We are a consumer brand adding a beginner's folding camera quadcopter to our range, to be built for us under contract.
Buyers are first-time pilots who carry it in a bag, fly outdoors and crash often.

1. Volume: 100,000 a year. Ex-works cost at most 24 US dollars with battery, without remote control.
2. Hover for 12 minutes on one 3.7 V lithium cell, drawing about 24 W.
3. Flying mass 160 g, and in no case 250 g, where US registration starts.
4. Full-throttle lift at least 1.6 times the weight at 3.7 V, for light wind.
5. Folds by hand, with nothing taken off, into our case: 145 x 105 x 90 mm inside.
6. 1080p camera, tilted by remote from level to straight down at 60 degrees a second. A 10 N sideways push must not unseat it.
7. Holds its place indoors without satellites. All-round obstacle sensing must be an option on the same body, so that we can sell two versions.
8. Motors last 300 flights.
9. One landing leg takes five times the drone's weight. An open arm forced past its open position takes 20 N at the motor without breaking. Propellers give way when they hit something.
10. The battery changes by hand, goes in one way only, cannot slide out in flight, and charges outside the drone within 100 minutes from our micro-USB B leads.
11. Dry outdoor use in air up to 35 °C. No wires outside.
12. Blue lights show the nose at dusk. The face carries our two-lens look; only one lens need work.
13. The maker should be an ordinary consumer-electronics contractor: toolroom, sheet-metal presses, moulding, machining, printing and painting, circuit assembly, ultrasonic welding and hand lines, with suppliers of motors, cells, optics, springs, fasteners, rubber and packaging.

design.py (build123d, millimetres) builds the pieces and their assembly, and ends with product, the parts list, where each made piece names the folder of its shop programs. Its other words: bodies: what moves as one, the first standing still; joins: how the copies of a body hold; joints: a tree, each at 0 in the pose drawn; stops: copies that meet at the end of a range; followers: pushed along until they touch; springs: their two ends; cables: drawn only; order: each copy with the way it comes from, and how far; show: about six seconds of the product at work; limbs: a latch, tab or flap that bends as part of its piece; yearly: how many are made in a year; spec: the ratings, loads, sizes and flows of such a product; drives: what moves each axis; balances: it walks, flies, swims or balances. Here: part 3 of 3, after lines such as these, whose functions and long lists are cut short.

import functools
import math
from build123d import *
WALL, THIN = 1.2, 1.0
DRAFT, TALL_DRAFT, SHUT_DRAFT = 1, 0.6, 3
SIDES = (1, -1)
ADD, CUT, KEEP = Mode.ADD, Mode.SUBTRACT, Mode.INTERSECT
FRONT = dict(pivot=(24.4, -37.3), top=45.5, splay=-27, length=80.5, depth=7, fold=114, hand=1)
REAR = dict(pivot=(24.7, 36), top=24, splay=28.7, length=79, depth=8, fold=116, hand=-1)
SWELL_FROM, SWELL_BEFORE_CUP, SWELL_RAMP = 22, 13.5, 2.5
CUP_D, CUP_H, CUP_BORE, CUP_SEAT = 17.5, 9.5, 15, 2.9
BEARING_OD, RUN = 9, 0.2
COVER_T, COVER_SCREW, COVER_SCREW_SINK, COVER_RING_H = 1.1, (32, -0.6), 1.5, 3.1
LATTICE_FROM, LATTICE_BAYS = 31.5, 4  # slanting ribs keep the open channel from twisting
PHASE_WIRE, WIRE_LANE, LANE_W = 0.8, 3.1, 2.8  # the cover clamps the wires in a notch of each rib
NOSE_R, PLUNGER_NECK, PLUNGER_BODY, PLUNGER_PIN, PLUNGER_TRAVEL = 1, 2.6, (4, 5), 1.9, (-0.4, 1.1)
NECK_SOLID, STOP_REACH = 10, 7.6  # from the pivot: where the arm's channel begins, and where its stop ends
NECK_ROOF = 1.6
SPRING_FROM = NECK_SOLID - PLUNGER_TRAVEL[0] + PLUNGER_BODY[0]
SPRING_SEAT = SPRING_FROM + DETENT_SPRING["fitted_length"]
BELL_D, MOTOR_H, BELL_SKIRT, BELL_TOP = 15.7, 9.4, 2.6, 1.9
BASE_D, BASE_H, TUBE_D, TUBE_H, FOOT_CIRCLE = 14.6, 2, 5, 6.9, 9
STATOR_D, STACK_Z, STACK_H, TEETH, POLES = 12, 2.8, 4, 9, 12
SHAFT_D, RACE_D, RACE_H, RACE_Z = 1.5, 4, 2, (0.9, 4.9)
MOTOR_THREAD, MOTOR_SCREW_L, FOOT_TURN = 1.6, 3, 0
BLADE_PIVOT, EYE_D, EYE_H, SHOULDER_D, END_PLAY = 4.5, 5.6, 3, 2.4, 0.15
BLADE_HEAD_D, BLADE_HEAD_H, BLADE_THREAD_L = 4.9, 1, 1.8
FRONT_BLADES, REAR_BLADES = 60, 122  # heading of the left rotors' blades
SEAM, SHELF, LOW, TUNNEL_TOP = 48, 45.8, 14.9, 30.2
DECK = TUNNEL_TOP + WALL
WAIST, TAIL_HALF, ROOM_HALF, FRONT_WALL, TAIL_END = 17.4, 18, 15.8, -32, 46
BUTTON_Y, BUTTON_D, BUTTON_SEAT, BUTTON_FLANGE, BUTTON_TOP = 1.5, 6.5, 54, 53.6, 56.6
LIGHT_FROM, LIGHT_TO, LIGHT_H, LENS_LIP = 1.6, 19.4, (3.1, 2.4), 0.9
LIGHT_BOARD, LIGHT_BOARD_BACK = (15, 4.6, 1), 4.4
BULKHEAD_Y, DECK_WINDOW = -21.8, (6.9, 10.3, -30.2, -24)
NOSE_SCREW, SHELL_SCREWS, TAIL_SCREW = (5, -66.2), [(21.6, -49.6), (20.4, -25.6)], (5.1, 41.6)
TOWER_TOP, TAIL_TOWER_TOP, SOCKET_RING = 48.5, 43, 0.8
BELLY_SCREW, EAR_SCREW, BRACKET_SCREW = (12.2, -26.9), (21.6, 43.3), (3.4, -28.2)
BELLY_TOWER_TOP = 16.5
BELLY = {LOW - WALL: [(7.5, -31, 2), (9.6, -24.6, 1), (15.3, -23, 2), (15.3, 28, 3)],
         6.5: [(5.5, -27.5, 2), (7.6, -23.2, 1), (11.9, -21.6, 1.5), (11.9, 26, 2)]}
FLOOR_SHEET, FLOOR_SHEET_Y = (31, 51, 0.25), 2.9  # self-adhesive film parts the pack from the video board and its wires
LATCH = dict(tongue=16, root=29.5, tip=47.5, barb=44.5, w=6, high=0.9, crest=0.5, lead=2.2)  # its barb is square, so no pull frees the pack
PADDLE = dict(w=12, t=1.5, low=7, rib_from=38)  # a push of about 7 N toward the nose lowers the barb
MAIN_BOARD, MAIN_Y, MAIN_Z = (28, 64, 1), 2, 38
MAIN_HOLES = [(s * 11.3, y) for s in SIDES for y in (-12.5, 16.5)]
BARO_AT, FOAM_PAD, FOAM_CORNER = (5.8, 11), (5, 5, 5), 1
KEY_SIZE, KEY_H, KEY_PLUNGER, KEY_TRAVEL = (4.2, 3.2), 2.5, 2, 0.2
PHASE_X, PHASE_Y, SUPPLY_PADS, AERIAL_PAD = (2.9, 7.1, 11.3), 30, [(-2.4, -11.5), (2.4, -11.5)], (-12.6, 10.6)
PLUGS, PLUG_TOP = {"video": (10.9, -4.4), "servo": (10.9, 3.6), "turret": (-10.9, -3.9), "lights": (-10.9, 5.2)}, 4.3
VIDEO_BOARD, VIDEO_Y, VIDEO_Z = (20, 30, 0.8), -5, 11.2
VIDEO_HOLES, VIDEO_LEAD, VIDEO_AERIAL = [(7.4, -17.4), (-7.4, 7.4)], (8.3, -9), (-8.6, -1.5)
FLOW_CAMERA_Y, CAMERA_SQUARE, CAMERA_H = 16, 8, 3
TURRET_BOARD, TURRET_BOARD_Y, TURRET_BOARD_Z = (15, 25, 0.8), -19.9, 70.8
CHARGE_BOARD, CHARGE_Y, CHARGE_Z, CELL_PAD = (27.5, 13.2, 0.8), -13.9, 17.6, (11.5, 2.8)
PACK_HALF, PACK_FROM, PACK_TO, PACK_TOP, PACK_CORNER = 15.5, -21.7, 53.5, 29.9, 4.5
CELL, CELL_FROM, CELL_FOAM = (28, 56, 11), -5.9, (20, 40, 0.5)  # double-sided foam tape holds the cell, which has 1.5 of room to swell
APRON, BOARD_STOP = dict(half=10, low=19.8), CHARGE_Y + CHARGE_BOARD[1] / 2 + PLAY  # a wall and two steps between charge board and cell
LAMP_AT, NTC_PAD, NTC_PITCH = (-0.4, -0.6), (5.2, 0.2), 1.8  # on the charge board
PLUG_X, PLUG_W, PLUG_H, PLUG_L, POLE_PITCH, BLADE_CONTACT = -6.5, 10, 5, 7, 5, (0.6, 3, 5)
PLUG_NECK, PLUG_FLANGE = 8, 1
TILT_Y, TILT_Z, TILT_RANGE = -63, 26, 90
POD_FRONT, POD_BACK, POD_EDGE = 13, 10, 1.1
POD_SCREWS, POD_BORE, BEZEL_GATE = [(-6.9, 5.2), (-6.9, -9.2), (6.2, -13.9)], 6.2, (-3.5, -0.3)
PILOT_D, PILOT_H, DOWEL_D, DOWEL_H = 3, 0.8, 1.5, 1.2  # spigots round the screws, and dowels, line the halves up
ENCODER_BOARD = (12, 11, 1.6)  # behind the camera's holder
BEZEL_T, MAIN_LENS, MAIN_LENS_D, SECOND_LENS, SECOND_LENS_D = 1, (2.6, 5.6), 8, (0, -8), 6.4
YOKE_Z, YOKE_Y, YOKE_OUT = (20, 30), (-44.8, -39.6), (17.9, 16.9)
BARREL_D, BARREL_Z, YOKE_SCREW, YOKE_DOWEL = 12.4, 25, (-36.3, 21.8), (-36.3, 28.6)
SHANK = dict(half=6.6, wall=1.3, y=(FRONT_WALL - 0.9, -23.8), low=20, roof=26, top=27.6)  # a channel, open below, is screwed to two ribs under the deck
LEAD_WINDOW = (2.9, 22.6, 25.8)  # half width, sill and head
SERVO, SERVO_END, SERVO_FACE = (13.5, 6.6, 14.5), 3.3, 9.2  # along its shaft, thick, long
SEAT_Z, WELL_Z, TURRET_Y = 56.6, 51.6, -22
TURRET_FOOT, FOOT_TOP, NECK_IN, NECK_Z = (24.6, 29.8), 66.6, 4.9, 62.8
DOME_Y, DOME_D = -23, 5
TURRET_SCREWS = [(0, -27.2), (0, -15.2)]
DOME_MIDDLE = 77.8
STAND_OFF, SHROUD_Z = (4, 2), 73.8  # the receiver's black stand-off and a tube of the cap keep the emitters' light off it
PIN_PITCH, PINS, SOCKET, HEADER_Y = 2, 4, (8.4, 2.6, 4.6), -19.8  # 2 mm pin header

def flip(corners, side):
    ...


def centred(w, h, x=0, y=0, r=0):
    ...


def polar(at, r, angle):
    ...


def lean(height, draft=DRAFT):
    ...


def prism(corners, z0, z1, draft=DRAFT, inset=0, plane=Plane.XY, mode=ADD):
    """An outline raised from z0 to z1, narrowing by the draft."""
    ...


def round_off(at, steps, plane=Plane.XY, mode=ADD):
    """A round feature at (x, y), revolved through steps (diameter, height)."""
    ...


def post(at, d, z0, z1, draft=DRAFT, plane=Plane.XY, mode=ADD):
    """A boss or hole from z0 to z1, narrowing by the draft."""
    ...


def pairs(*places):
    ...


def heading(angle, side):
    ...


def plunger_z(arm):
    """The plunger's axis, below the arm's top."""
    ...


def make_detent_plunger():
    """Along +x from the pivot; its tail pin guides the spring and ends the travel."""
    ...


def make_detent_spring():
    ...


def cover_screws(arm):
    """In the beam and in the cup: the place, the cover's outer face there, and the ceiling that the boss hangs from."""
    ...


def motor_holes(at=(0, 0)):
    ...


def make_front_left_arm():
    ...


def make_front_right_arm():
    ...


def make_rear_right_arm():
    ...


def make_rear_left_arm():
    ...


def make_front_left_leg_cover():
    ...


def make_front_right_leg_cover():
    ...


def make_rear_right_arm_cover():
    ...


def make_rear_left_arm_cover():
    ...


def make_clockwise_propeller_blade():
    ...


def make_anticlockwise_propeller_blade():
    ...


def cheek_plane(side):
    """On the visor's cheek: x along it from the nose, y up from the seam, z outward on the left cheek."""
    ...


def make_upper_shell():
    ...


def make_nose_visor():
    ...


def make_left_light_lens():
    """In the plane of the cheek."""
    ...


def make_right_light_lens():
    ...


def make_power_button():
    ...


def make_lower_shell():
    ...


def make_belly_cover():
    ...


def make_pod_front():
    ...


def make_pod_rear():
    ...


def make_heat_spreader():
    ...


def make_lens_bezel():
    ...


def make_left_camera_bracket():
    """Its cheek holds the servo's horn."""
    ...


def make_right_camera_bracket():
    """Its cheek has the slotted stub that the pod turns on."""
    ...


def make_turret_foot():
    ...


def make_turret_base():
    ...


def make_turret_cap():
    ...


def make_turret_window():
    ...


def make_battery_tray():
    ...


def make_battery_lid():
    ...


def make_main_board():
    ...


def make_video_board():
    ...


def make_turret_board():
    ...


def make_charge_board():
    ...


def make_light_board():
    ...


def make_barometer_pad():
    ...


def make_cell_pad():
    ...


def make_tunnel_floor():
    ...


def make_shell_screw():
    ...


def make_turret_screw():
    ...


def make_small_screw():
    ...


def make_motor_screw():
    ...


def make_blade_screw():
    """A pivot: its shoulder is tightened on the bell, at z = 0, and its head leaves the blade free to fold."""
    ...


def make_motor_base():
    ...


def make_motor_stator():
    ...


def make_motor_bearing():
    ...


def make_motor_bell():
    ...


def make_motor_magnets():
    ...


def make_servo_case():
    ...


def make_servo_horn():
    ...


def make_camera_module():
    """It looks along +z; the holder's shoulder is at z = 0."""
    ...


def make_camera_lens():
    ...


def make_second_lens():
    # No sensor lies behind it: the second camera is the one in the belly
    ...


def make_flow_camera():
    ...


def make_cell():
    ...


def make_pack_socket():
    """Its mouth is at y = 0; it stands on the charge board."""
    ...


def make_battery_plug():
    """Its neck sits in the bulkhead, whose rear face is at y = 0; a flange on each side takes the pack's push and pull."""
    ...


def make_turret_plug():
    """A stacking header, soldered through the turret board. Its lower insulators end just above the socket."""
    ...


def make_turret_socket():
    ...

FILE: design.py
def make_infrared_receiver():
    """Its dark dome stands above the cap, where it sees all round."""
    foot = TURRET_BOARD_Z + TURRET_BOARD[2]
    with BuildPart() as receiver:
        round_off((0, 0), [(STAND_OFF[0], foot), (STAND_OFF[0], foot + STAND_OFF[1]), (DOME_D, foot + STAND_OFF[1]), (DOME_D, DOME_MIDDLE)])
        with Locations((0, 0, DOME_MIDDLE)):
            Sphere(DOME_D / 2, arc_size1=0, align=(Align.CENTER, Align.CENTER, Align.MIN))
    return receiver.part


def make_power_key():
    with BuildPart() as key:
        prism(centred(*KEY_SIZE), 0, KEY_H - KEY_TRAVEL, 0)
        post((0, 0), KEY_PLUNGER + 0.05, 1 - KEY_TRAVEL, KEY_H, 0, mode=CUT)
    return key.part


def make_power_key_plunger():
    with BuildPart() as plunger:
        post((0, 0), KEY_PLUNGER, 1, KEY_H, 0)
    return plunger.part


# ================================================================ places
CORNERS = {"front left": (FRONT, 1), "front right": (FRONT, -1), "rear left": (REAR, 1), "rear right": (REAR, -1)}
CLOCKWISE = ("front left", "rear right")
FLIPPED = Rot(180, 0, 0)


def arm_place(corner):
    arm, side = CORNERS[corner]
    return Location((side * arm["pivot"][0], arm["pivot"][1], arm["top"]), (0, 0, heading(arm["splay"], side)))


def arm_hand(corner):
    return CORNERS[corner][0]["hand"] * CORNERS[corner][1]


def motor_place(corner):
    return arm_place(corner) * Pos(CORNERS[corner][0]["length"], 0, -CUP_SEAT)


def rotor_place(corner):
    arm, side = CORNERS[corner]
    return Location(motor_place(corner).position, (0, 0, heading(FRONT_BLADES if arm is FRONT else REAR_BLADES, side)))


def pivot_place(corner, k):
    return rotor_place(corner) * Rot(0, 0, 180 * k) * Pos(BLADE_PIVOT, 0, MOTOR_H)


def plunger_place(corner):
    return arm_place(corner) * Pos(0, 0, plunger_z(CORNERS[corner][0]))


def light_board_place(side):
    middle = Pos((LIGHT_FROM + LIGHT_TO) / 2, SHELF + WALL - SEAM + LIGHT_BOARD[1] / 2, -side * (LIGHT_BOARD_BACK + LIGHT_BOARD[2]))
    return cheek_plane(side).location * middle * Rot(0, 0 if side > 0 else 180, 0)


def from_below(at, z):
    return Pos(*at, z) * FLIPPED


POD_PLACE = Pos(0, TILT_Y, TILT_Z)
FORWARD, REARWARD = Rot(90, 0, 0), Rot(-90, 0, 0)
MAIN_TOP, CHARGE_TOP, VIDEO_TOP = MAIN_Z + MAIN_BOARD[2], CHARGE_Z + CHARGE_BOARD[2], VIDEO_Z + VIDEO_BOARD[2]
SHELL_SCREW_PLACES = ([from_below(at, TOWER_TOP - 1.1) for at in pairs(NOSE_SCREW, *SHELL_SCREWS)] + [from_below(at, TAIL_TOWER_TOP - 1.1) for at in pairs(TAIL_SCREW)]
                      + [from_below(at, BELLY_TOWER_TOP - 1.1) for at in pairs(BELLY_SCREW)] + [from_below(at, LOW - WALL) for at in pairs(EAR_SCREW)]
                      + [from_below(at, SHANK["roof"] - lean(BRACKET_SCREW[0], TALL_DRAFT)) for at in pairs(BRACKET_SCREW)])
SMALL_SCREW_PLACES = ([arm_place(c) * from_below((x, arm_hand(c) * y), outside + COVER_SCREW_SINK) for c, (arm, _) in CORNERS.items() for (x, y), outside, _ in cover_screws(arm)]
                      + [Pos(*at, MAIN_TOP) for at in MAIN_HOLES] + [POD_PLACE * Pos(x, PILOT_H + THIN, z) * REARWARD for x, z in POD_SCREWS]
                      + [Pos(PILOT_H + THIN, *YOKE_SCREW) * Rot(0, 90, 0)] + [Pos(*at, VIDEO_TOP) for at in VIDEO_HOLES])

if __name__ == "__main__":
    here = Location()
    plunger, spring, light_board = make_detent_plunger(), make_detent_spring(), make_light_board()
    clockwise, anticlockwise = make_clockwise_propeller_blade(), make_anticlockwise_propeller_blade()
    base, stator, bearing, bell, magnets = make_motor_base(), make_motor_stator(), make_motor_bearing(), make_motor_bell(), make_motor_magnets()
    shell_screw, small_screw, motor_screw, blade_screw = make_shell_screw(), make_small_screw(), make_motor_screw(), make_blade_screw()
    turret_screw = make_turret_screw()
    assembly = Compound(children=[
        here * make_lower_shell(),  # Lower shell-1
        here * make_upper_shell(),  # Upper shell-1
        here * make_nose_visor(),  # Nose visor-1
        here * make_belly_cover(),  # Belly cover-1

        cheek_plane(1).location * make_left_light_lens(),  # Left light lens-1
        cheek_plane(-1).location * make_right_light_lens(),  # Right light lens-1
        *[light_board_place(s) * light_board for s in SIDES],  # Light board
        Pos(0, BUTTON_Y) * make_power_button(),  # Power button-1
        arm_place("front left") * make_front_left_arm(),  # Front left arm-1
        arm_place("front right") * make_front_right_arm(),  # Front right arm-1
        arm_place("rear left") * make_rear_left_arm(),  # Rear left arm-1
        arm_place("rear right") * make_rear_right_arm(),  # Rear right arm-1
        arm_place("front left") * make_front_left_leg_cover(),  # Front left leg cover-1
        arm_place("front right") * make_front_right_leg_cover(),  # Front right leg cover-1
        arm_place("rear left") * make_rear_left_arm_cover(),  # Rear left arm cover-1
        arm_place("rear right") * make_rear_right_arm_cover(),  # Rear right arm cover-1
        *[plunger_place(c) * plunger for c in CORNERS],  # Detent plunger
        *[plunger_place(c) * Pos(SPRING_FROM, 0) * Rot(0, 90, 0) * spring for c in CORNERS],  # Detent spring
        *[motor_place(c) * base for c in CORNERS],  # Motor base
        *[motor_place(c) * stator for c in CORNERS],  # Motor stator
        *[motor_place(c) * Pos(0, 0, z) * bearing for c in CORNERS for z in RACE_Z],  # Motor bearing
        *[rotor_place(c) * bell for c in CORNERS],  # Motor bell
        *[rotor_place(c) * magnets for c in CORNERS],  # Motor magnets
        *[motor_place(c) * from_below(at, -WALL) * motor_screw for c in CORNERS for at in motor_holes()],  # Motor screw
        *[pivot_place(c, k) * Pos(0, 0, END_PLAY / 2) * clockwise for c in CORNERS if c in CLOCKWISE for k in (0, 1)],  # Clockwise propeller blade
        *[pivot_place(c, k) * Pos(0, 0, END_PLAY / 2) * anticlockwise for c in CORNERS if c not in CLOCKWISE for k in (0, 1)],  # Anticlockwise propeller blade
        *[pivot_place(c, k) * blade_screw for c in CORNERS for k in (0, 1)],  # Blade screw
        here * make_left_camera_bracket(),  # Left camera bracket-1
        here * make_right_camera_bracket(),  # Right camera bracket-1
        POD_PLACE * make_pod_front(),  # Pod front-1
        POD_PLACE * make_pod_rear(),  # Pod rear-1
        POD_PLACE * make_lens_bezel(),  # Lens bezel-1
        POD_PLACE * Pos(MAIN_LENS[0], BEZEL_T + WALL - POD_FRONT, MAIN_LENS[1]) * FORWARD * make_camera_module(),  # Camera module-1
        POD_PLACE * make_heat_spreader(),  # Heat spreader-1
        POD_PLACE * Pos(MAIN_LENS[0], BEZEL_T - POD_FRONT, MAIN_LENS[1]) * FORWARD * make_camera_lens(),  # Camera lens-1
        POD_PLACE * Pos(SECOND_LENS[0], BEZEL_T - POD_FRONT, SECOND_LENS[1]) * FORWARD * make_second_lens(),  # Second lens-1
        POD_PLACE * make_servo_case(),  # Tilt servo case-1
        POD_PLACE * make_servo_horn(),  # Tilt servo horn-1
        here * make_turret_foot(),  # Turret foot-1
        here * make_turret_base(),  # Turret base-1
        here * make_turret_cap(),  # Turret cap-1
        here * make_turret_window(),  # Turret window-1
        Pos(0, DOME_Y) * make_infrared_receiver(),  # Infrared receiver-1
        Pos(0, TURRET_BOARD_Y, TURRET_BOARD_Z) * make_turret_board(),  # Turret board-1
        Pos(0, HEADER_Y) * make_turret_plug(),  # Turret plug-1
        Pos(0, HEADER_Y, WELL_Z) * make_turret_socket(),  # Turret socket-1
        *[from_below(at, FOOT_TOP - THIN) * turret_screw for at in TURRET_SCREWS],  # Turret screw
        Pos(0, MAIN_Y, MAIN_Z) * make_main_board(),  # Main board-1
        Pos(0, BUTTON_Y, MAIN_TOP) * make_power_key(),  # Power key-1
        Pos(0, BUTTON_Y, MAIN_TOP) * make_power_key_plunger(),  # Power key plunger-1
        Pos(*BARO_AT, MAIN_TOP) * make_barometer_pad(),  # Barometer pad-1
        Pos(0, VIDEO_Y, VIDEO_Z) * make_video_board(),  # Video board-1
        from_below((0, FLOW_CAMERA_Y), min(BELLY) + WALL) * make_flow_camera(),  # Flow camera-1
        Pos(0, FLOOR_SHEET_Y, LOW - FLOOR_SHEET[2]) * make_tunnel_floor(),  # Tunnel floor-1
        here * make_battery_tray(),  # Battery tray-1
        here * make_battery_lid(),  # Battery lid-1
        Pos(0, CELL_FROM + CELL[1] / 2, LOW + THIN + CELL_FOAM[2]) * make_cell(),  # Battery cell-1
        Pos(0, CELL_FROM + CELL[1] / 2, LOW + THIN) * make_cell_pad(),  # Cell pad-1
        Pos(0, CHARGE_Y, CHARGE_Z) * make_charge_board(),  # Charge board-1
        Pos(PLUG_X, PACK_FROM + PLUG_FLANGE + RUN, CHARGE_TOP) * make_pack_socket(),  # Pack socket-1
        Pos(PLUG_X, BULKHEAD_Y, CHARGE_TOP) * make_battery_plug(),  # Battery plug-1
        *[place * shell_screw for place in SHELL_SCREW_PLACES],  # Shell screw
        *[place * small_screw for place in SMALL_SCREW_PLACES],  # Small screw
    ])

# ================================================================ product
GREY, BLACK = "#3a3c43 plastic", "#25272b plastic"
MOTOR = "brushless outrunner motor 1204, 4500 KV, 3.7 V 6 A, sensorless, shaft 1.5"
TILT_SERVO = "hobby servo 2 g, 3.7 V, coreless motor, plastic gears 250:1, potentiometer, stall 0.02 N m"
KEY = "tactile switch 4.2 x 3.2 x 2.5, surface mount, 4 N, with return spring"
CAMERA = "USB camera module 1080p with H.264 encoder, 4 Mbit/s, 5 V 0.17 A, 8 x 8 holder with lens, four-core lead"


def made(name, material, finish, **more):
    return {name: {"folder": name.lower().replace(" ", "_"), "material": material, "finish": finish, **more}}


def bought(name, sold_as, material, finish, grams, **more):
    return {name: {"bought": sold_as, "material": material, "finish": finish, "grams": grams, **more}}


def thread(male, at, z0, z1):
    return {"male": male, "d": MOTOR_THREAD, "pitch": 0.35, "from": [*at, z0], "to": [*at, z1]}


PIECES = {}
for name in ("Lower shell", "Upper shell", "Nose visor", "Belly cover", "Power button", "Battery tray", "Battery lid", "Turret foot", "Turret base", "Turret cap"):
    PIECES |= made(name, "ABS", GREY)
for name in ("Front left arm", "Front right arm", "Rear left arm", "Rear right arm", "Front left leg cover", "Front right leg cover", "Rear left arm cover", "Rear right arm cover"):
    PIECES |= made(name, "PC-ABS", GREY)
for name in ("Left camera bracket", "Right camera bracket", "Pod front", "Pod rear"):
    PIECES |= made(name, "PC-ABS", BLACK)
for name in ("Clockwise propeller blade", "Anticlockwise propeller blade"):
    PIECES |= made(name, "PA6", "#303136 plastic")
for name in ("Left light lens", "Right light lens"):
    PIECES |= made(name, "PC", "#4aa3e8 plastic")
for name in ("Main board", "Video board", "Turret board", "Charge board", "Light board"):
    PIECES |= made(name, "FR4", "green")
PIECES |= (made("Lens bezel", "acrylic", "#3c4046 plastic") | made("Turret window", "PC", "#1a1c20 plastic") | made("Tunnel floor", "PET", "black plastic")
           | made("Detent plunger", "acetal (POM)", "white plastic") | made("Detent spring", "stainless steel 304", "stainless steel")
           | made("Barometer pad", "foam", "black foam") | made("Cell pad", "foam", "black foam") | made("Heat spreader", "aluminium 1050-H14", "black anodised aluminium")
           | bought("Motor base", MOTOR, "aluminium", "aluminium", 0.8, threads=[thread(False, at, 0, BASE_H) for at in motor_holes()])
           | bought("Motor stator", MOTOR, "copper on silicon steel", "copper", 2.7) | bought("Motor bearing", MOTOR, "bearing steel", "steel", 0.12)
           | bought("Motor bell", MOTOR, "aluminium and steel", "#e4e4e6 paint", 1.6, threads=[thread(False, (s * BLADE_PIVOT, 0), MOTOR_H, MOTOR_H - BELL_TOP) for s in SIDES])
           | bought("Motor magnets", MOTOR, "NdFeB", "nickel", 1.4)
           | bought("Blade screw", "propeller shoulder screw M1.6, shoulder 2.4 x 3.15, cross head, thread lock", "steel", "blackened steel", 0.27, threads=[thread(True, (0, 0), 0, -BLADE_THREAD_L)])
           | bought("Tilt servo case", TILT_SERVO, "plastic", "black plastic", 1.9) | bought("Tilt servo horn", TILT_SERVO, "POM", "white plastic", 0.1)
           | bought("Camera module", CAMERA, "plastic", "black plastic", 1) | bought("Camera lens", "cover lens 8 mm in its ring", "glass in aluminium", "#aab6c8 paint", 0.15)
           | bought("Second lens", "lens 6.4 mm in its ring", "glass in aluminium", "#aab6c8 paint", 0.15)
           | bought("Flow camera", "optical flow camera module, SPI, 3.3 V, 8 x 8 with flex", "plastic", "black plastic", 0.4)
           | bought("Battery cell", "lithium pouch cell 112856, 3.7 V, 1.8 Ah, 15 C, with thermistor", "cell in aluminium foil", "aluminium", 36)
           | bought("Pack socket", "blade battery socket, 2 poles, pitch 5, 25 A", "PBT and brass", "black plastic", 0.7)
           | bought("Battery plug", "blade battery plug, 2 poles, pitch 5, 25 A", "PBT and brass", "black plastic", 0.6)
           | bought("Turret plug", "stacking pin header 1 x 4, pitch 2, through hole", "PBT and brass", "black plastic", 0.3)
           | bought("Infrared receiver", "infrared receiver 38 kHz, 5 mm dome, all-round view, three leads, on a black stand-off", "epoxy", "#303136 plastic", 0.3)
           | bought("Turret socket", "pin socket 1 x 4, pitch 2, with lead", "PBT and brass", "black plastic", 0.2)
           | bought("Power key", KEY, "plastic and steel", "steel", 0.04) | bought("Power key plunger", KEY, "plastic", "black plastic", 0.01)
           | {"Motor screw": {"bought": "ISO7045 M1.6x3"}, "Shell screw": {"bought": "TAPPING 1.7x5"}, "Turret screw": {"bought": "TAPPING 1.7x9"},
              "Small screw": {"bought": "TAPPING 1.4x4"}})


def copies(name, numbers):
    return [f"{name}-{n}" for n in numbers]


def one(*names):
    return [f"{name}-1" for name in names]


def put(names, way=None, travel=25):
    return {"put": names, "from": way, "travel": travel} if way else {"put": names}


def point(place, at=(0, 0, 0)):
    return [round(v, 3) for v in (place * Pos(*at)).position]


UP, DOWN, AHEAD, BEHIND, LEFT, RIGHT = [0, 0, 1], [0, 0, -1], [0, -1, 0], [0, 1, 0], [1, 0, 0], [-1, 0, 0]
BLADE_SWING = [-126.5, 128.5]  # until a blade meets its twin; in flight it is flung out straight
STOW_TURN = {"front": 13, "rear": -13}  # the rotor's angle with both blades laid back along the arm
BODIES, JOINTS, STOPS, DRIVES, SPRINGS, FOLLOWERS, ARM_GROUPS, BLADES = {"frame": []}, [], [], [], [], [], {}, []


def stowed(corner, turns=0):
    end = corner.split()[0]
    return {f"{corner} rotor": STOW_TURN[end] + 360 * turns * (-1 if end == "front" else 1), f"{corner} blade 1": 90, f"{corner} blade 2": -90}


for n, (corner, (arm, side)) in enumerate(CORNERS.items()):
    link, cover = f"{corner.capitalize()} arm-1", f"{corner.capitalize()} {'leg' if arm is FRONT else 'arm'} cover-1"
    fixed = [f"Motor base-{n + 1}", f"Motor stator-{n + 1}", *copies("Motor bearing", (2 * n + 1, 2 * n + 2))]
    turning = [f"Motor bell-{n + 1}", f"Motor magnets-{n + 1}"]
    motor_screws, cover_fixings = copies("Motor screw", range(3 * n + 1, 3 * n + 4)), copies("Small screw", range(3 * n + 1, 3 * n + 4))
    plunger, spring, post_owner = f"Detent plunger-{n + 1}", f"Detent spring-{n + 1}", "Lower shell-1" if arm is FRONT else "Belly cover-1"
    BODIES[f"{corner} plunger"] = [plunger]
    BODIES[f"{corner} arm"] = [link, cover, spring, *fixed, *motor_screws, *cover_fixings]
    BODIES[f"{corner} rotor"] = turning + copies("Blade screw", (2 * n + 1, 2 * n + 2))
    behind = corner.replace("front", "rear")
    first = stowed(corner) | (stowed(behind) | {f"{behind} fold": REAR["fold"]} if arm is FRONT else {})
    JOINTS += [{"name": f"{corner} fold", "type": "hinge", "on": "frame", "moves": f"{corner} arm", "at": point(arm_place(corner)), "axis": [0, 0, arm_hand(corner)],
                "range": [0, arm["fold"]], "after": first, "holds_by": [plunger, post_owner], "lifted": True},
               {"name": f"{corner} detent", "type": "slide", "on": f"{corner} arm", "moves": f"{corner} plunger", "at": point(plunger_place(corner), (NECK_SOLID, 0, 0)),
                "axis": [*polar((0, 0), 1, heading(arm["splay"], side)), 0], "range": list(PLUNGER_TRAVEL)},
               {"name": f"{corner} rotor", "type": "hinge", "on": f"{corner} arm", "moves": f"{corner} rotor", "at": point(motor_place(corner)), "axis": [0, 0, side]}]
    for k in (0, 1):
        BLADES.append(f"{'Clockwise' if corner in CLOCKWISE else 'Anticlockwise'} propeller blade-{2 * (arm is REAR) + k + 1}")
        BODIES[f"{corner} blade {k + 1}"] = BLADES[-1:]
        JOINTS.append({"name": f"{corner} blade {k + 1}", "type": "hinge", "on": f"{corner} rotor", "moves": f"{corner} blade {k + 1}",
                       "at": point(pivot_place(corner, k)), "axis": [0, 0, side], "range": BLADE_SWING if arm is FRONT else [-a for a in BLADE_SWING[::-1]], "holds_by": "load"})
    STOPS += [{"joint": f"{corner} fold", "at": at, "between": [link, "Lower shell-1"]} for at in (0, arm["fold"])]
    STOPS += [{"joint": f"{corner} detent", "at": at, "between": [plunger, link]} for at in PLUNGER_TRAVEL]
    FOLLOWERS.append({"joint": f"{corner} detent", "between": [plunger, post_owner], "toward": -1})
    SPRINGS.append({"copy": spring, "from": [f"{corner} plunger", point(plunger_place(corner), (SPRING_FROM, 0, 0))], "to": [f"{corner} arm", point(plunger_place(corner), (SPRING_SEAT, 0, 0))]})
    # The speed is the bare motor's, and the peak torque is reached in spinning up. Under its blades it hovers at 6100 rpm; at full throttle
    # on 3.7 V it turns 8400 rpm on 4.4 A and lifts 0.82 N, so the four lift 1.9 times the weight
    DRIVES.append({"joint": f"{corner} rotor", "by": [fixed[1], turning[1]], "rated": 0.006, "peak": 0.012, "speed": 16650 * 6, "brake": False})
    ARM_GROUPS[corner] = {"group": f"{corner} arm", "steps": [put([link]), put(fixed + turning, UP), put(motor_screws, DOWN),
        {"group": f"{corner} detent", "steps": [put([plunger]), put([spring], [*polar((0, 0), 1, heading(arm["splay"], side)), 0])]},
        put([f"@{corner} detent"], DOWN), put([cover], DOWN), put(cover_fixings, DOWN)]}

BOARD_FIXINGS, POD_FIXINGS, YOKE_FIXING, VIDEO_FIXINGS = (copies("Small screw", range(*span)) for span in ((13, 17), (17, 20), (20, 21), (21, 23)))
BODIES["camera"] = one("Pod front", "Pod rear", "Lens bezel", "Camera module", "Heat spreader", "Camera lens", "Second lens", "Tilt servo case") + POD_FIXINGS
JOINTS.append({"name": "camera tilt", "type": "hinge", "on": "frame", "moves": "camera", "at": [0, TILT_Y, TILT_Z], "axis": [1, 0, 0], "range": [0, TILT_RANGE]})
DRIVES.append({"joint": "camera tilt", "by": one("Tilt servo horn", "Tilt servo case"), "rated": 0.007, "peak": 0.02, "speed": 60, "brake": False})

BUTTON_LIFT = round(BUTTON_FLANGE - BUTTON_SEAT, 1)  # the button lies loose on the key, so no tolerance can hold the key down
BODIES |= {"button": one("Power button"), "key": one("Power key plunger")}
JOINTS += [{"name": "power button", "type": "slide", "on": "frame", "moves": "button", "at": [0, BUTTON_Y, BUTTON_TOP], "axis": DOWN, "range": [BUTTON_LIFT, KEY_TRAVEL], "holds_by": "hand"},
           {"name": "power key", "type": "slide", "on": "frame", "moves": "key", "at": [0, BUTTON_Y, MAIN_TOP], "axis": DOWN, "range": [0, KEY_TRAVEL], "holds_by": one("Power key plunger", "Power key")}]
STOPS += [{"joint": "power button", "at": BUTTON_LIFT, "between": one("Power button", "Upper shell")}, {"joint": "power button", "at": KEY_TRAVEL, "between": one("Power button", "Power key")}]
FOLLOWERS.append({"joint": "power key", "between": one("Power key plunger", "Power button"), "toward": -1})

LATCH_PULL, PACK_TRAVEL = 4.5, PACK_TO - PACK_FROM
BODIES["pack"] = one("Battery tray", "Battery lid", "Battery cell", "Cell pad", "Charge board", "Pack socket")
LIMBS = [{"name": "latch", "of": "Belly cover-1", "box": [[-LATCH["tongue"] / 2 - 0.5, LATCH["root"], PADDLE["low"] - 0.5], [LATCH["tongue"] / 2 + 0.5, LATCH["tip"] + 0.5, LOW + 1]],
          "at": [0, LATCH["root"], LOW - WALL / 2], "axis": RIGHT, "range": [0, LATCH_PULL]}]
JOINTS.append({"name": "battery", "type": "slide", "on": "frame", "moves": "pack", "at": [0, PACK_TO, (LOW + PACK_TOP) / 2], "axis": BEHIND, "range": [0, PACK_TRAVEL],
               "after": {"latch": LATCH_PULL}, "comes_out": True, "holds_by": one("Belly cover", "Battery tray")})
STOPS.append({"joint": "battery", "at": 0, "between": one("Battery tray", "Lower shell")})


def lead(d, finish, stations):
    """A wire through stations (body, point), its corners rounded to a little over three diameters."""
    places = [Vector(*at) for _, at in stations]
    legs = [b - a for a, b in zip(places, places[1:])]
    through = [(stations[0][0], places[0], legs[0])]
    for k in range(1, len(legs)):
        room = [leg.length * (0.9 if j in (0, len(legs) - 1) else 0.48) for j, leg in ((k - 1, legs[k - 1]), (k, legs[k]))]
        run = min(max(3.3 * d, 1.5) * max(math.tan(math.radians(legs[k - 1].get_angle(legs[k])) / 2), 0.4), *room)
        through += [(stations[k][0], places[k] - legs[k - 1].normalized() * run, legs[k - 1]), (stations[k][0], places[k] + legs[k].normalized() * run, legs[k])]
    through.append((stations[-1][0], places[-1], legs[-1]))
    return {"d": d, "finish": finish, "through": [[body, [round(v, 2) for v in at], [round(v, 3) for v in way.normalized()]] for body, at, way in through]}


def harness(colours, stations, way=(1, 1, 1)):
    """Signal cores of 0.5 mm that run side by side."""
    shifts = [Vector(way) * (0.36 * (k - (len(colours) - 1) / 2)) for k in range(len(colours))]
    return [lead(0.5, f"{colour} plastic", [(body, tuple(Vector(at) + shift)) for body, at in stations]) for colour, shift in zip(colours, shifts)]


def on(body, *places):
    return [(body, at) for at in places]


def phase_wire(corner, k):
    (arm, side), hand = CORNERS[corner], arm_hand(corner)
    (x, y), end, top, lane = arm["pivot"], arm["length"], arm["top"], 0.85 * (k - 1)
    high, low, clamped = -WALL - PHASE_WIRE / 2 - 0.2, -NECK_ROOF - PHASE_WIRE / 2, COVER_T + PHASE_WIRE / 2 - arm["depth"]
    inside = [(end - 5.9, lane, STACK_Z - CUP_SEAT - 0.6), (end - 5.9, lane, -3.4), (end - 9.6, lane, -3.4), (end - SWELL_BEFORE_CUP - 0.5, lane + WIRE_LANE, clamped),
              (LATTICE_FROM - 1, lane + WIRE_LANE, clamped), (SPRING_SEAT - 1, lane + WIRE_LANE, high), (SPRING_FROM + 2.6, lane, low), (0, lane, low)]
    lane *= arm["hand"]
    pad = PHASE_X[k if arm is FRONT else 2 - k]
    if arm is FRONT:
        way = [(x, y + lane, top + 5.1), (pad + 1, y + lane, top + 5.1 - 0.9 * (2 - k)), (pad, MAIN_Y - PHASE_Y, top + 1), (pad, MAIN_Y - PHASE_Y, MAIN_TOP)]
    else:
        way = [(x, y + lane, top + 3.8), (ROOM_HALF + 1, y + lane, DECK + 0.1), (ROOM_HALF - 2, y + lane, DECK + 1.8), (pad, y + lane, MAIN_Z - 1), (pad, y, MAIN_TOP + 2.6),
               (pad, MAIN_Y + PHASE_Y, MAIN_TOP + 2.6), (pad, MAIN_Y + PHASE_Y, MAIN_TOP)]
    return lead(PHASE_WIRE, ("red", "black", "white")[k] + " plastic", on(f"{corner} arm", *(point(arm_place(corner), (u, hand * v, w)) for u, v, w in inside)) + on("frame", *flip(way, side)))


def camera_way(start, lane):
    """Out through the idle stub, along the right cheek and the yoke, into the lobby."""
    z = TILT_Z + lane
    return on("camera", *start, (-8, TILT_Y, z)) + on("frame", (-15.4, TILT_Y, z), (-13.3, YOKE_Y[0] + 2.6, z - 0.5), (-1, YOKE_Y[0] + 2.6, z - 0.5), (-lane, FRONT_WALL - 3.6, BARREL_Z + 0.4), (-lane, FRONT_WALL + 0.5, sum(LEAD_WINDOW[1:]) / 2))


def into_plug(name):
    x, y = PLUGS[name]
    return [(x, y, MAIN_TOP + PLUG_TOP + 3.6), (x, y, MAIN_TOP + PLUG_TOP - 1)]


def up_the_side(name):
    y = PLUGS[name][1]
    return [(MAIN_BOARD[0] / 2 + 0.9, y - 5, DECK + 1.5), (MAIN_BOARD[0] / 2 + 0.9, y - 5, MAIN_TOP + PLUG_TOP + 3.6), *into_plug(name)]


# Rails: VBAT, 3.7 V from the cell through pack socket and battery plug (20 AWG, PTFE), 6 A in hover and 25 A at most; 3.0 V, 0.3 A from the main board's regulator.
# The four JST SH plugs share a resettable fuse that holds 1.5 A, and each has its own number of poles: lights 2, servo 3, video 4, turret 5.
# Rotor motors: one three-phase bridge each on the main board, 6 A peak, sensorless, three 0.8 mm wires through arm and journal.
# Tilt servo: VBAT and a pulse from the processor, 0.3 A, three-core lead through the idle stub. Lights: VBAT through a transistor, 2 x 20 mA, one pair to the right board and on to the left.
# Video board: 5 V, 0.4 A from the main board's step-up stage, and a serial pair; it steps down to 3.3 V. Turret: VBAT and a serial pair, 0.1 A, through its plug.
# Pack: the cell and its thermistor are soldered to the charge board, which guards them and charges at 1.5 A from micro-USB when the pack is out.
# Stop: the remote's stop command turns all bridges off; pulling the pack isolates.
WINDOW_X, UNDER_VIDEO = (DECK_WINDOW[0] + DECK_WINDOW[1]) / 2, min(BELLY) + WALL + 1.2
CABLES = [phase_wire(corner, k) for corner in CORNERS for k in range(3)]
SERIAL = ("red", "black", "white", "yellow")
CABLES += harness(("orange", "red", "brown"), camera_way([(SERVO_FACE - SERVO[0], TILT_Y, TILT_Z + 0.5)], 0.5)
                  + on("frame", (0.4, -28.4, SHANK["low"]), (WINDOW_X, -28.4, SHANK["low"]), (WINDOW_X, -28.4, DECK + 2.8), (WINDOW_X - 1, -9, DECK + 2.8), *up_the_side("servo")))
CABLES += harness(SERIAL, on("frame", (*VIDEO_LEAD, VIDEO_Z), (VIDEO_LEAD[0], -11, UNDER_VIDEO), (4, -15, UNDER_VIDEO), (4, -25, UNDER_VIDEO), (5, -25.4, LOW + 2), (WINDOW_X, -25.4, 21), (WINDOW_X, -25.4, DECK + 1.2),
                             (WINDOW_X - 1, -9, DECK + 1.2), *up_the_side("video")))
CABLES += harness(SERIAL, on("frame", (0, HEADER_Y, WELL_Z), (0, HEADER_Y, SEAM - 3), (5, -10, SEAM - 3.5), (5, 5.5, SEAM - 3.5), (-3, 7, SEAM - 3.5), (-5, 20, SEAM - 3.5), (-9, 20, SEAM - 3.5),
                             (-8, 6, SEAM - 3.5), *into_plug("turret")))
CABLES += [lead(1.2, "black plastic", camera_way([(MAIN_LENS[0] - ENCODER_BOARD[0] / 2, TILT_Y - 6, TILT_Z + 1.8), (-7.4, TILT_Y - 6, TILT_Z + 0.8)], -0.5)
                + on("frame", (0, -29, 21), (-6.5, -29.4, 17.6), (-7, -25.6, 16.4), (6.5, -27, 16), (6, -28.6, 13.4), (-5, -27.6, 12.4), (-4.6, -24.4, 12.6), (0, -24, VIDEO_TOP + 0.9),
                     (0, VIDEO_Y - VIDEO_BOARD[1] / 2 + 1, VIDEO_TOP + 0.9))),
           lead(0.3, "#b8742a plastic", on("frame", (0, FLOW_CAMERA_Y - 2, min(BELLY) + WALL + CAMERA_H), (0, FLOW_CAMERA_Y - 3.4, VIDEO_TOP + 1.2), (0, VIDEO_Y + VIDEO_BOARD[1] / 2 - 1, VIDEO_TOP + 0.5))),
           lead(0.6, "grey plastic", on("frame", (*AERIAL_PAD, MAIN_TOP), (*AERIAL_PAD, SEAM - 1.5), (-12.6, 36, SEAM - 5))),
           lead(0.6, "grey plastic", on("frame", (*VIDEO_AERIAL, VIDEO_Z), (-9.8, 0, UNDER_VIDEO - 0.8), (-10.4, 24.5, UNDER_VIDEO - 0.8)))]
for s, colour, pad in zip(SIDES, ("black plastic", "red plastic"), SUPPLY_PADS[::-1]):
    pole, z, y, beside = PLUG_X + s * POLE_PITCH / 2, CHARGE_TOP + PLUG_H / 2, -27 - 1.5 * s, -MAIN_BOARD[0] / 2 - 0.9
    from_plug = [(pole, BULKHEAD_Y - 3.6, z), (pole, y, z - 0.6), (-WINDOW_X, y, z - 0.6)] if s > 0 else [(pole, y, z + 1.4)]
    CABLES += [lead(1.4, colour, on("frame", *from_plug, (-WINDOW_X, y, DECK + 2.4), (beside, y + 6, DECK + 3), (beside, y + 6, MAIN_TOP + 4), (*pad, MAIN_TOP + 4), (*pad, MAIN_TOP))),
               lead(1.4, colour, on("pack", (s * CELL_PAD[0], CELL_FROM, CHARGE_TOP + 4.6), (s * CELL_PAD[0], CHARGE_Y + CELL_PAD[1], CHARGE_TOP + 4.6), (s * CELL_PAD[0], CHARGE_Y + CELL_PAD[1], CHARGE_TOP))),
               lead(0.5, "white plastic", on("pack", (NTC_PAD[0] + s * NTC_PITCH / 2, CELL_FROM, CHARGE_TOP + 0.8), (NTC_PAD[0] + s * NTC_PITCH / 2, BOARD_STOP - 0.5, CHARGE_TOP + 1),
                                             (NTC_PAD[0] + s * NTC_PITCH / 2, CHARGE_Y + NTC_PAD[1], CHARGE_TOP + 3),
                                             (NTC_PAD[0] + s * NTC_PITCH / 2, CHARGE_Y + NTC_PAD[1], CHARGE_TOP)))]
CABLES += harness(("red", "blue"), on("frame", point(light_board_place(-1), (0.5, 0, 0)), (-11, -52, SEAM + 1.3), (-1.5, -40, SEAM - 0.6), (-7, -14, SEAM - 1), *into_plug("lights")))
CABLES += harness(("red", "blue"), on("frame", point(light_board_place(1)), (12, -54, SEAM + 1.3), (-12, -54, SEAM + 2.3), point(light_board_place(-1), (-0.5, 0, 0))))

# The cell is taped into the pack, and the pack is changed as a whole; each pad and the tunnel's floor is stuck on by its own adhesive
# The heat spreader is stuck to the camera's encoder with thermally conductive silicone
JOINS = [[*one(a, b), how] for a, b, how in (
    ("Lens bezel", "Pod front", "glue"), ("Camera module", "Pod front", "glue"), ("Heat spreader", "Camera module", "glue"), ("Camera lens", "Pod front", "glue"), ("Second lens", "Pod front", "glue"),
    ("Turret window", "Turret cap", "glue"), ("Turret plug", "Turret board", "solder"), ("Turret socket", "Upper shell", "glue"), ("Turret foot", "Upper shell", "snap"), ("Infrared receiver", "Turret board", "solder"),
    ("Power key", "Main board", "solder"), ("Barometer pad", "Upper shell", "glue"), ("Tunnel floor", "Belly cover", "glue"), ("Flow camera", "Belly cover", "glue"), ("Battery plug", "Lower shell", "glue"),
    ("Pack socket", "Charge board", "solder"), ("Charge board", "Battery tray", "glue"), ("Cell pad", "Battery tray", "glue"), ("Battery cell", "Cell pad", "glue"), ("Battery lid", "Battery tray", "snap"))] + [[f"Light board-{n}", "Lower shell-1", "glue"] for n in (1, 2)]

# Wires are laid before the cover over them goes on. Those of motors and battery are soldered from above, by the colours on the main board.
# The belly cover lies beside the body while the camera is plugged in, and so does the canopy while the turret's socket is: both leads have a service loop.
# The canopy lies on its back in a nest, with the button dropped in, and the body is put onto it
BODY_STEPS = [
    put(one("Lower shell")), put(copies("Light board", (1, 2)), UP), put(one("Left light lens", "Right light lens"), UP), put(one("Nose visor"), UP), put(copies("Shell screw", (1, 2)), DOWN),
    {"group": "pod face", "steps": [put(one("Pod front")), put(one("Camera module"), BEHIND), put(one("Heat spreader"), BEHIND), put(one("Lens bezel"), AHEAD), put(one("Camera lens", "Second lens"), AHEAD)]},
    {"group": "camera", "steps": [put(one("Pod rear")), put(one("Tilt servo case", "Tilt servo horn"), AHEAD), put(["@pod face"], AHEAD), put(POD_FIXINGS, BEHIND),
                                  put(one("Right camera bracket"), RIGHT), put(one("Left camera bracket"), LEFT), put(YOKE_FIXING, LEFT)]},
    put(["@camera"], DOWN, 40), put(copies("Shell screw", (13, 14)), DOWN), put(one("Battery plug"), DOWN),
    *ARM_GROUPS.values(),
    put(["@rear left arm"], DOWN), put(["@rear right arm"], DOWN),
    {"group": "belly", "steps": [put(one("Belly cover")), put(one("Flow camera"), UP), put(one("Video board"), UP), put(VIDEO_FIXINGS, UP), put(one("Tunnel floor"), UP)]},
    put(["@belly"], DOWN), put(copies("Shell screw", range(9, 13)), DOWN),
    put(["@front left arm"], UP), put(["@front right arm"], UP),
    {"group": "main board", "steps": [put(one("Main board")), put(one("Power key", "Power key plunger"), UP)]},
    put(["@main board"], UP), put(BOARD_FIXINGS, UP)]
ORDER = [
    put(one("Upper shell")), put(one("Turret socket"), UP), put(one("Power button", "Barometer pad"), DOWN),
    {"group": "body", "steps": BODY_STEPS}, put(["@body"], DOWN), put(copies("Shell screw", range(3, 9)), DOWN, 45),
    put(BLADES, UP), put(copies("Blade screw", range(1, 9)), UP),
    {"group": "turret board", "steps": [put(one("Turret board")), put(one("Turret plug"), DOWN), put(one("Infrared receiver"), UP)]},
    {"group": "turret", "steps": [put(one("Turret cap")), put(one("Turret window"), AHEAD), put(["@turret board"], DOWN), put(one("Turret base"), DOWN), put(one("Turret foot"), DOWN),
                                  put(copies("Turret screw", (1, 2)), DOWN)]},
    put(["@turret"], UP),
    {"group": "charge board", "steps": [put(one("Charge board")), put(one("Pack socket"), UP)]},
    {"group": "pack", "steps": [put(one("Battery tray")), {"put": ["@charge board"], "turn": {"at": [0, CHARGE_Y - CHARGE_BOARD[1] / 2, CHARGE_Z], "axis": LEFT, "angle": 5}, "path": [[0, 2, 0.1], [0, 0, 20]]},
                                put(one("Cell pad"), UP), put(one("Battery cell"), UP), put(one("Battery lid"), UP)]},
    put(["@pack"], BEHIND, 80)]

SPIN = 6
FLYING = lambda turns: {f"{c} rotor": 360 * turns * (-1 if arm is FRONT else 1) for c, (arm, _) in CORNERS.items()}
SHOW = [{"move": FLYING(SPIN // 2) | {"camera tilt": TILT_RANGE}, "seconds": 1.5, "steady": True}, {"move": FLYING(SPIN) | {"camera tilt": 0}, "seconds": 1.5, "steady": True},
        {"move": {name: angle for c in CORNERS for name, angle in stowed(c, SPIN).items()}, "seconds": 0.8},
        {"move": {f"rear {side} fold": REAR["fold"] for side in ("left", "right")}, "seconds": 1.2},
        {"move": {f"front {side} fold": FRONT["fold"] for side in ("left", "right")}, "seconds": 1.2}]

product = {
    "name": "Folding camera quadcopter drone",
    "yearly": 100000,
    "pieces": PIECES,
    "bodies": BODIES,
    "joins": JOINS,
    "joints": JOINTS,
    "limbs": LIMBS,
    "stops": STOPS,
    "springs": SPRINGS,
    "followers": FOLLOWERS,
    "drives": DRIVES,
    "cables": CABLES,
    "order": ORDER,
    "show": SHOW,
    "balances": True,
    "spec": {"grams": 160, "volts": 3.7, "watts": 24, "run_hours": 0.2, "use": "toy, outdoor"},
}
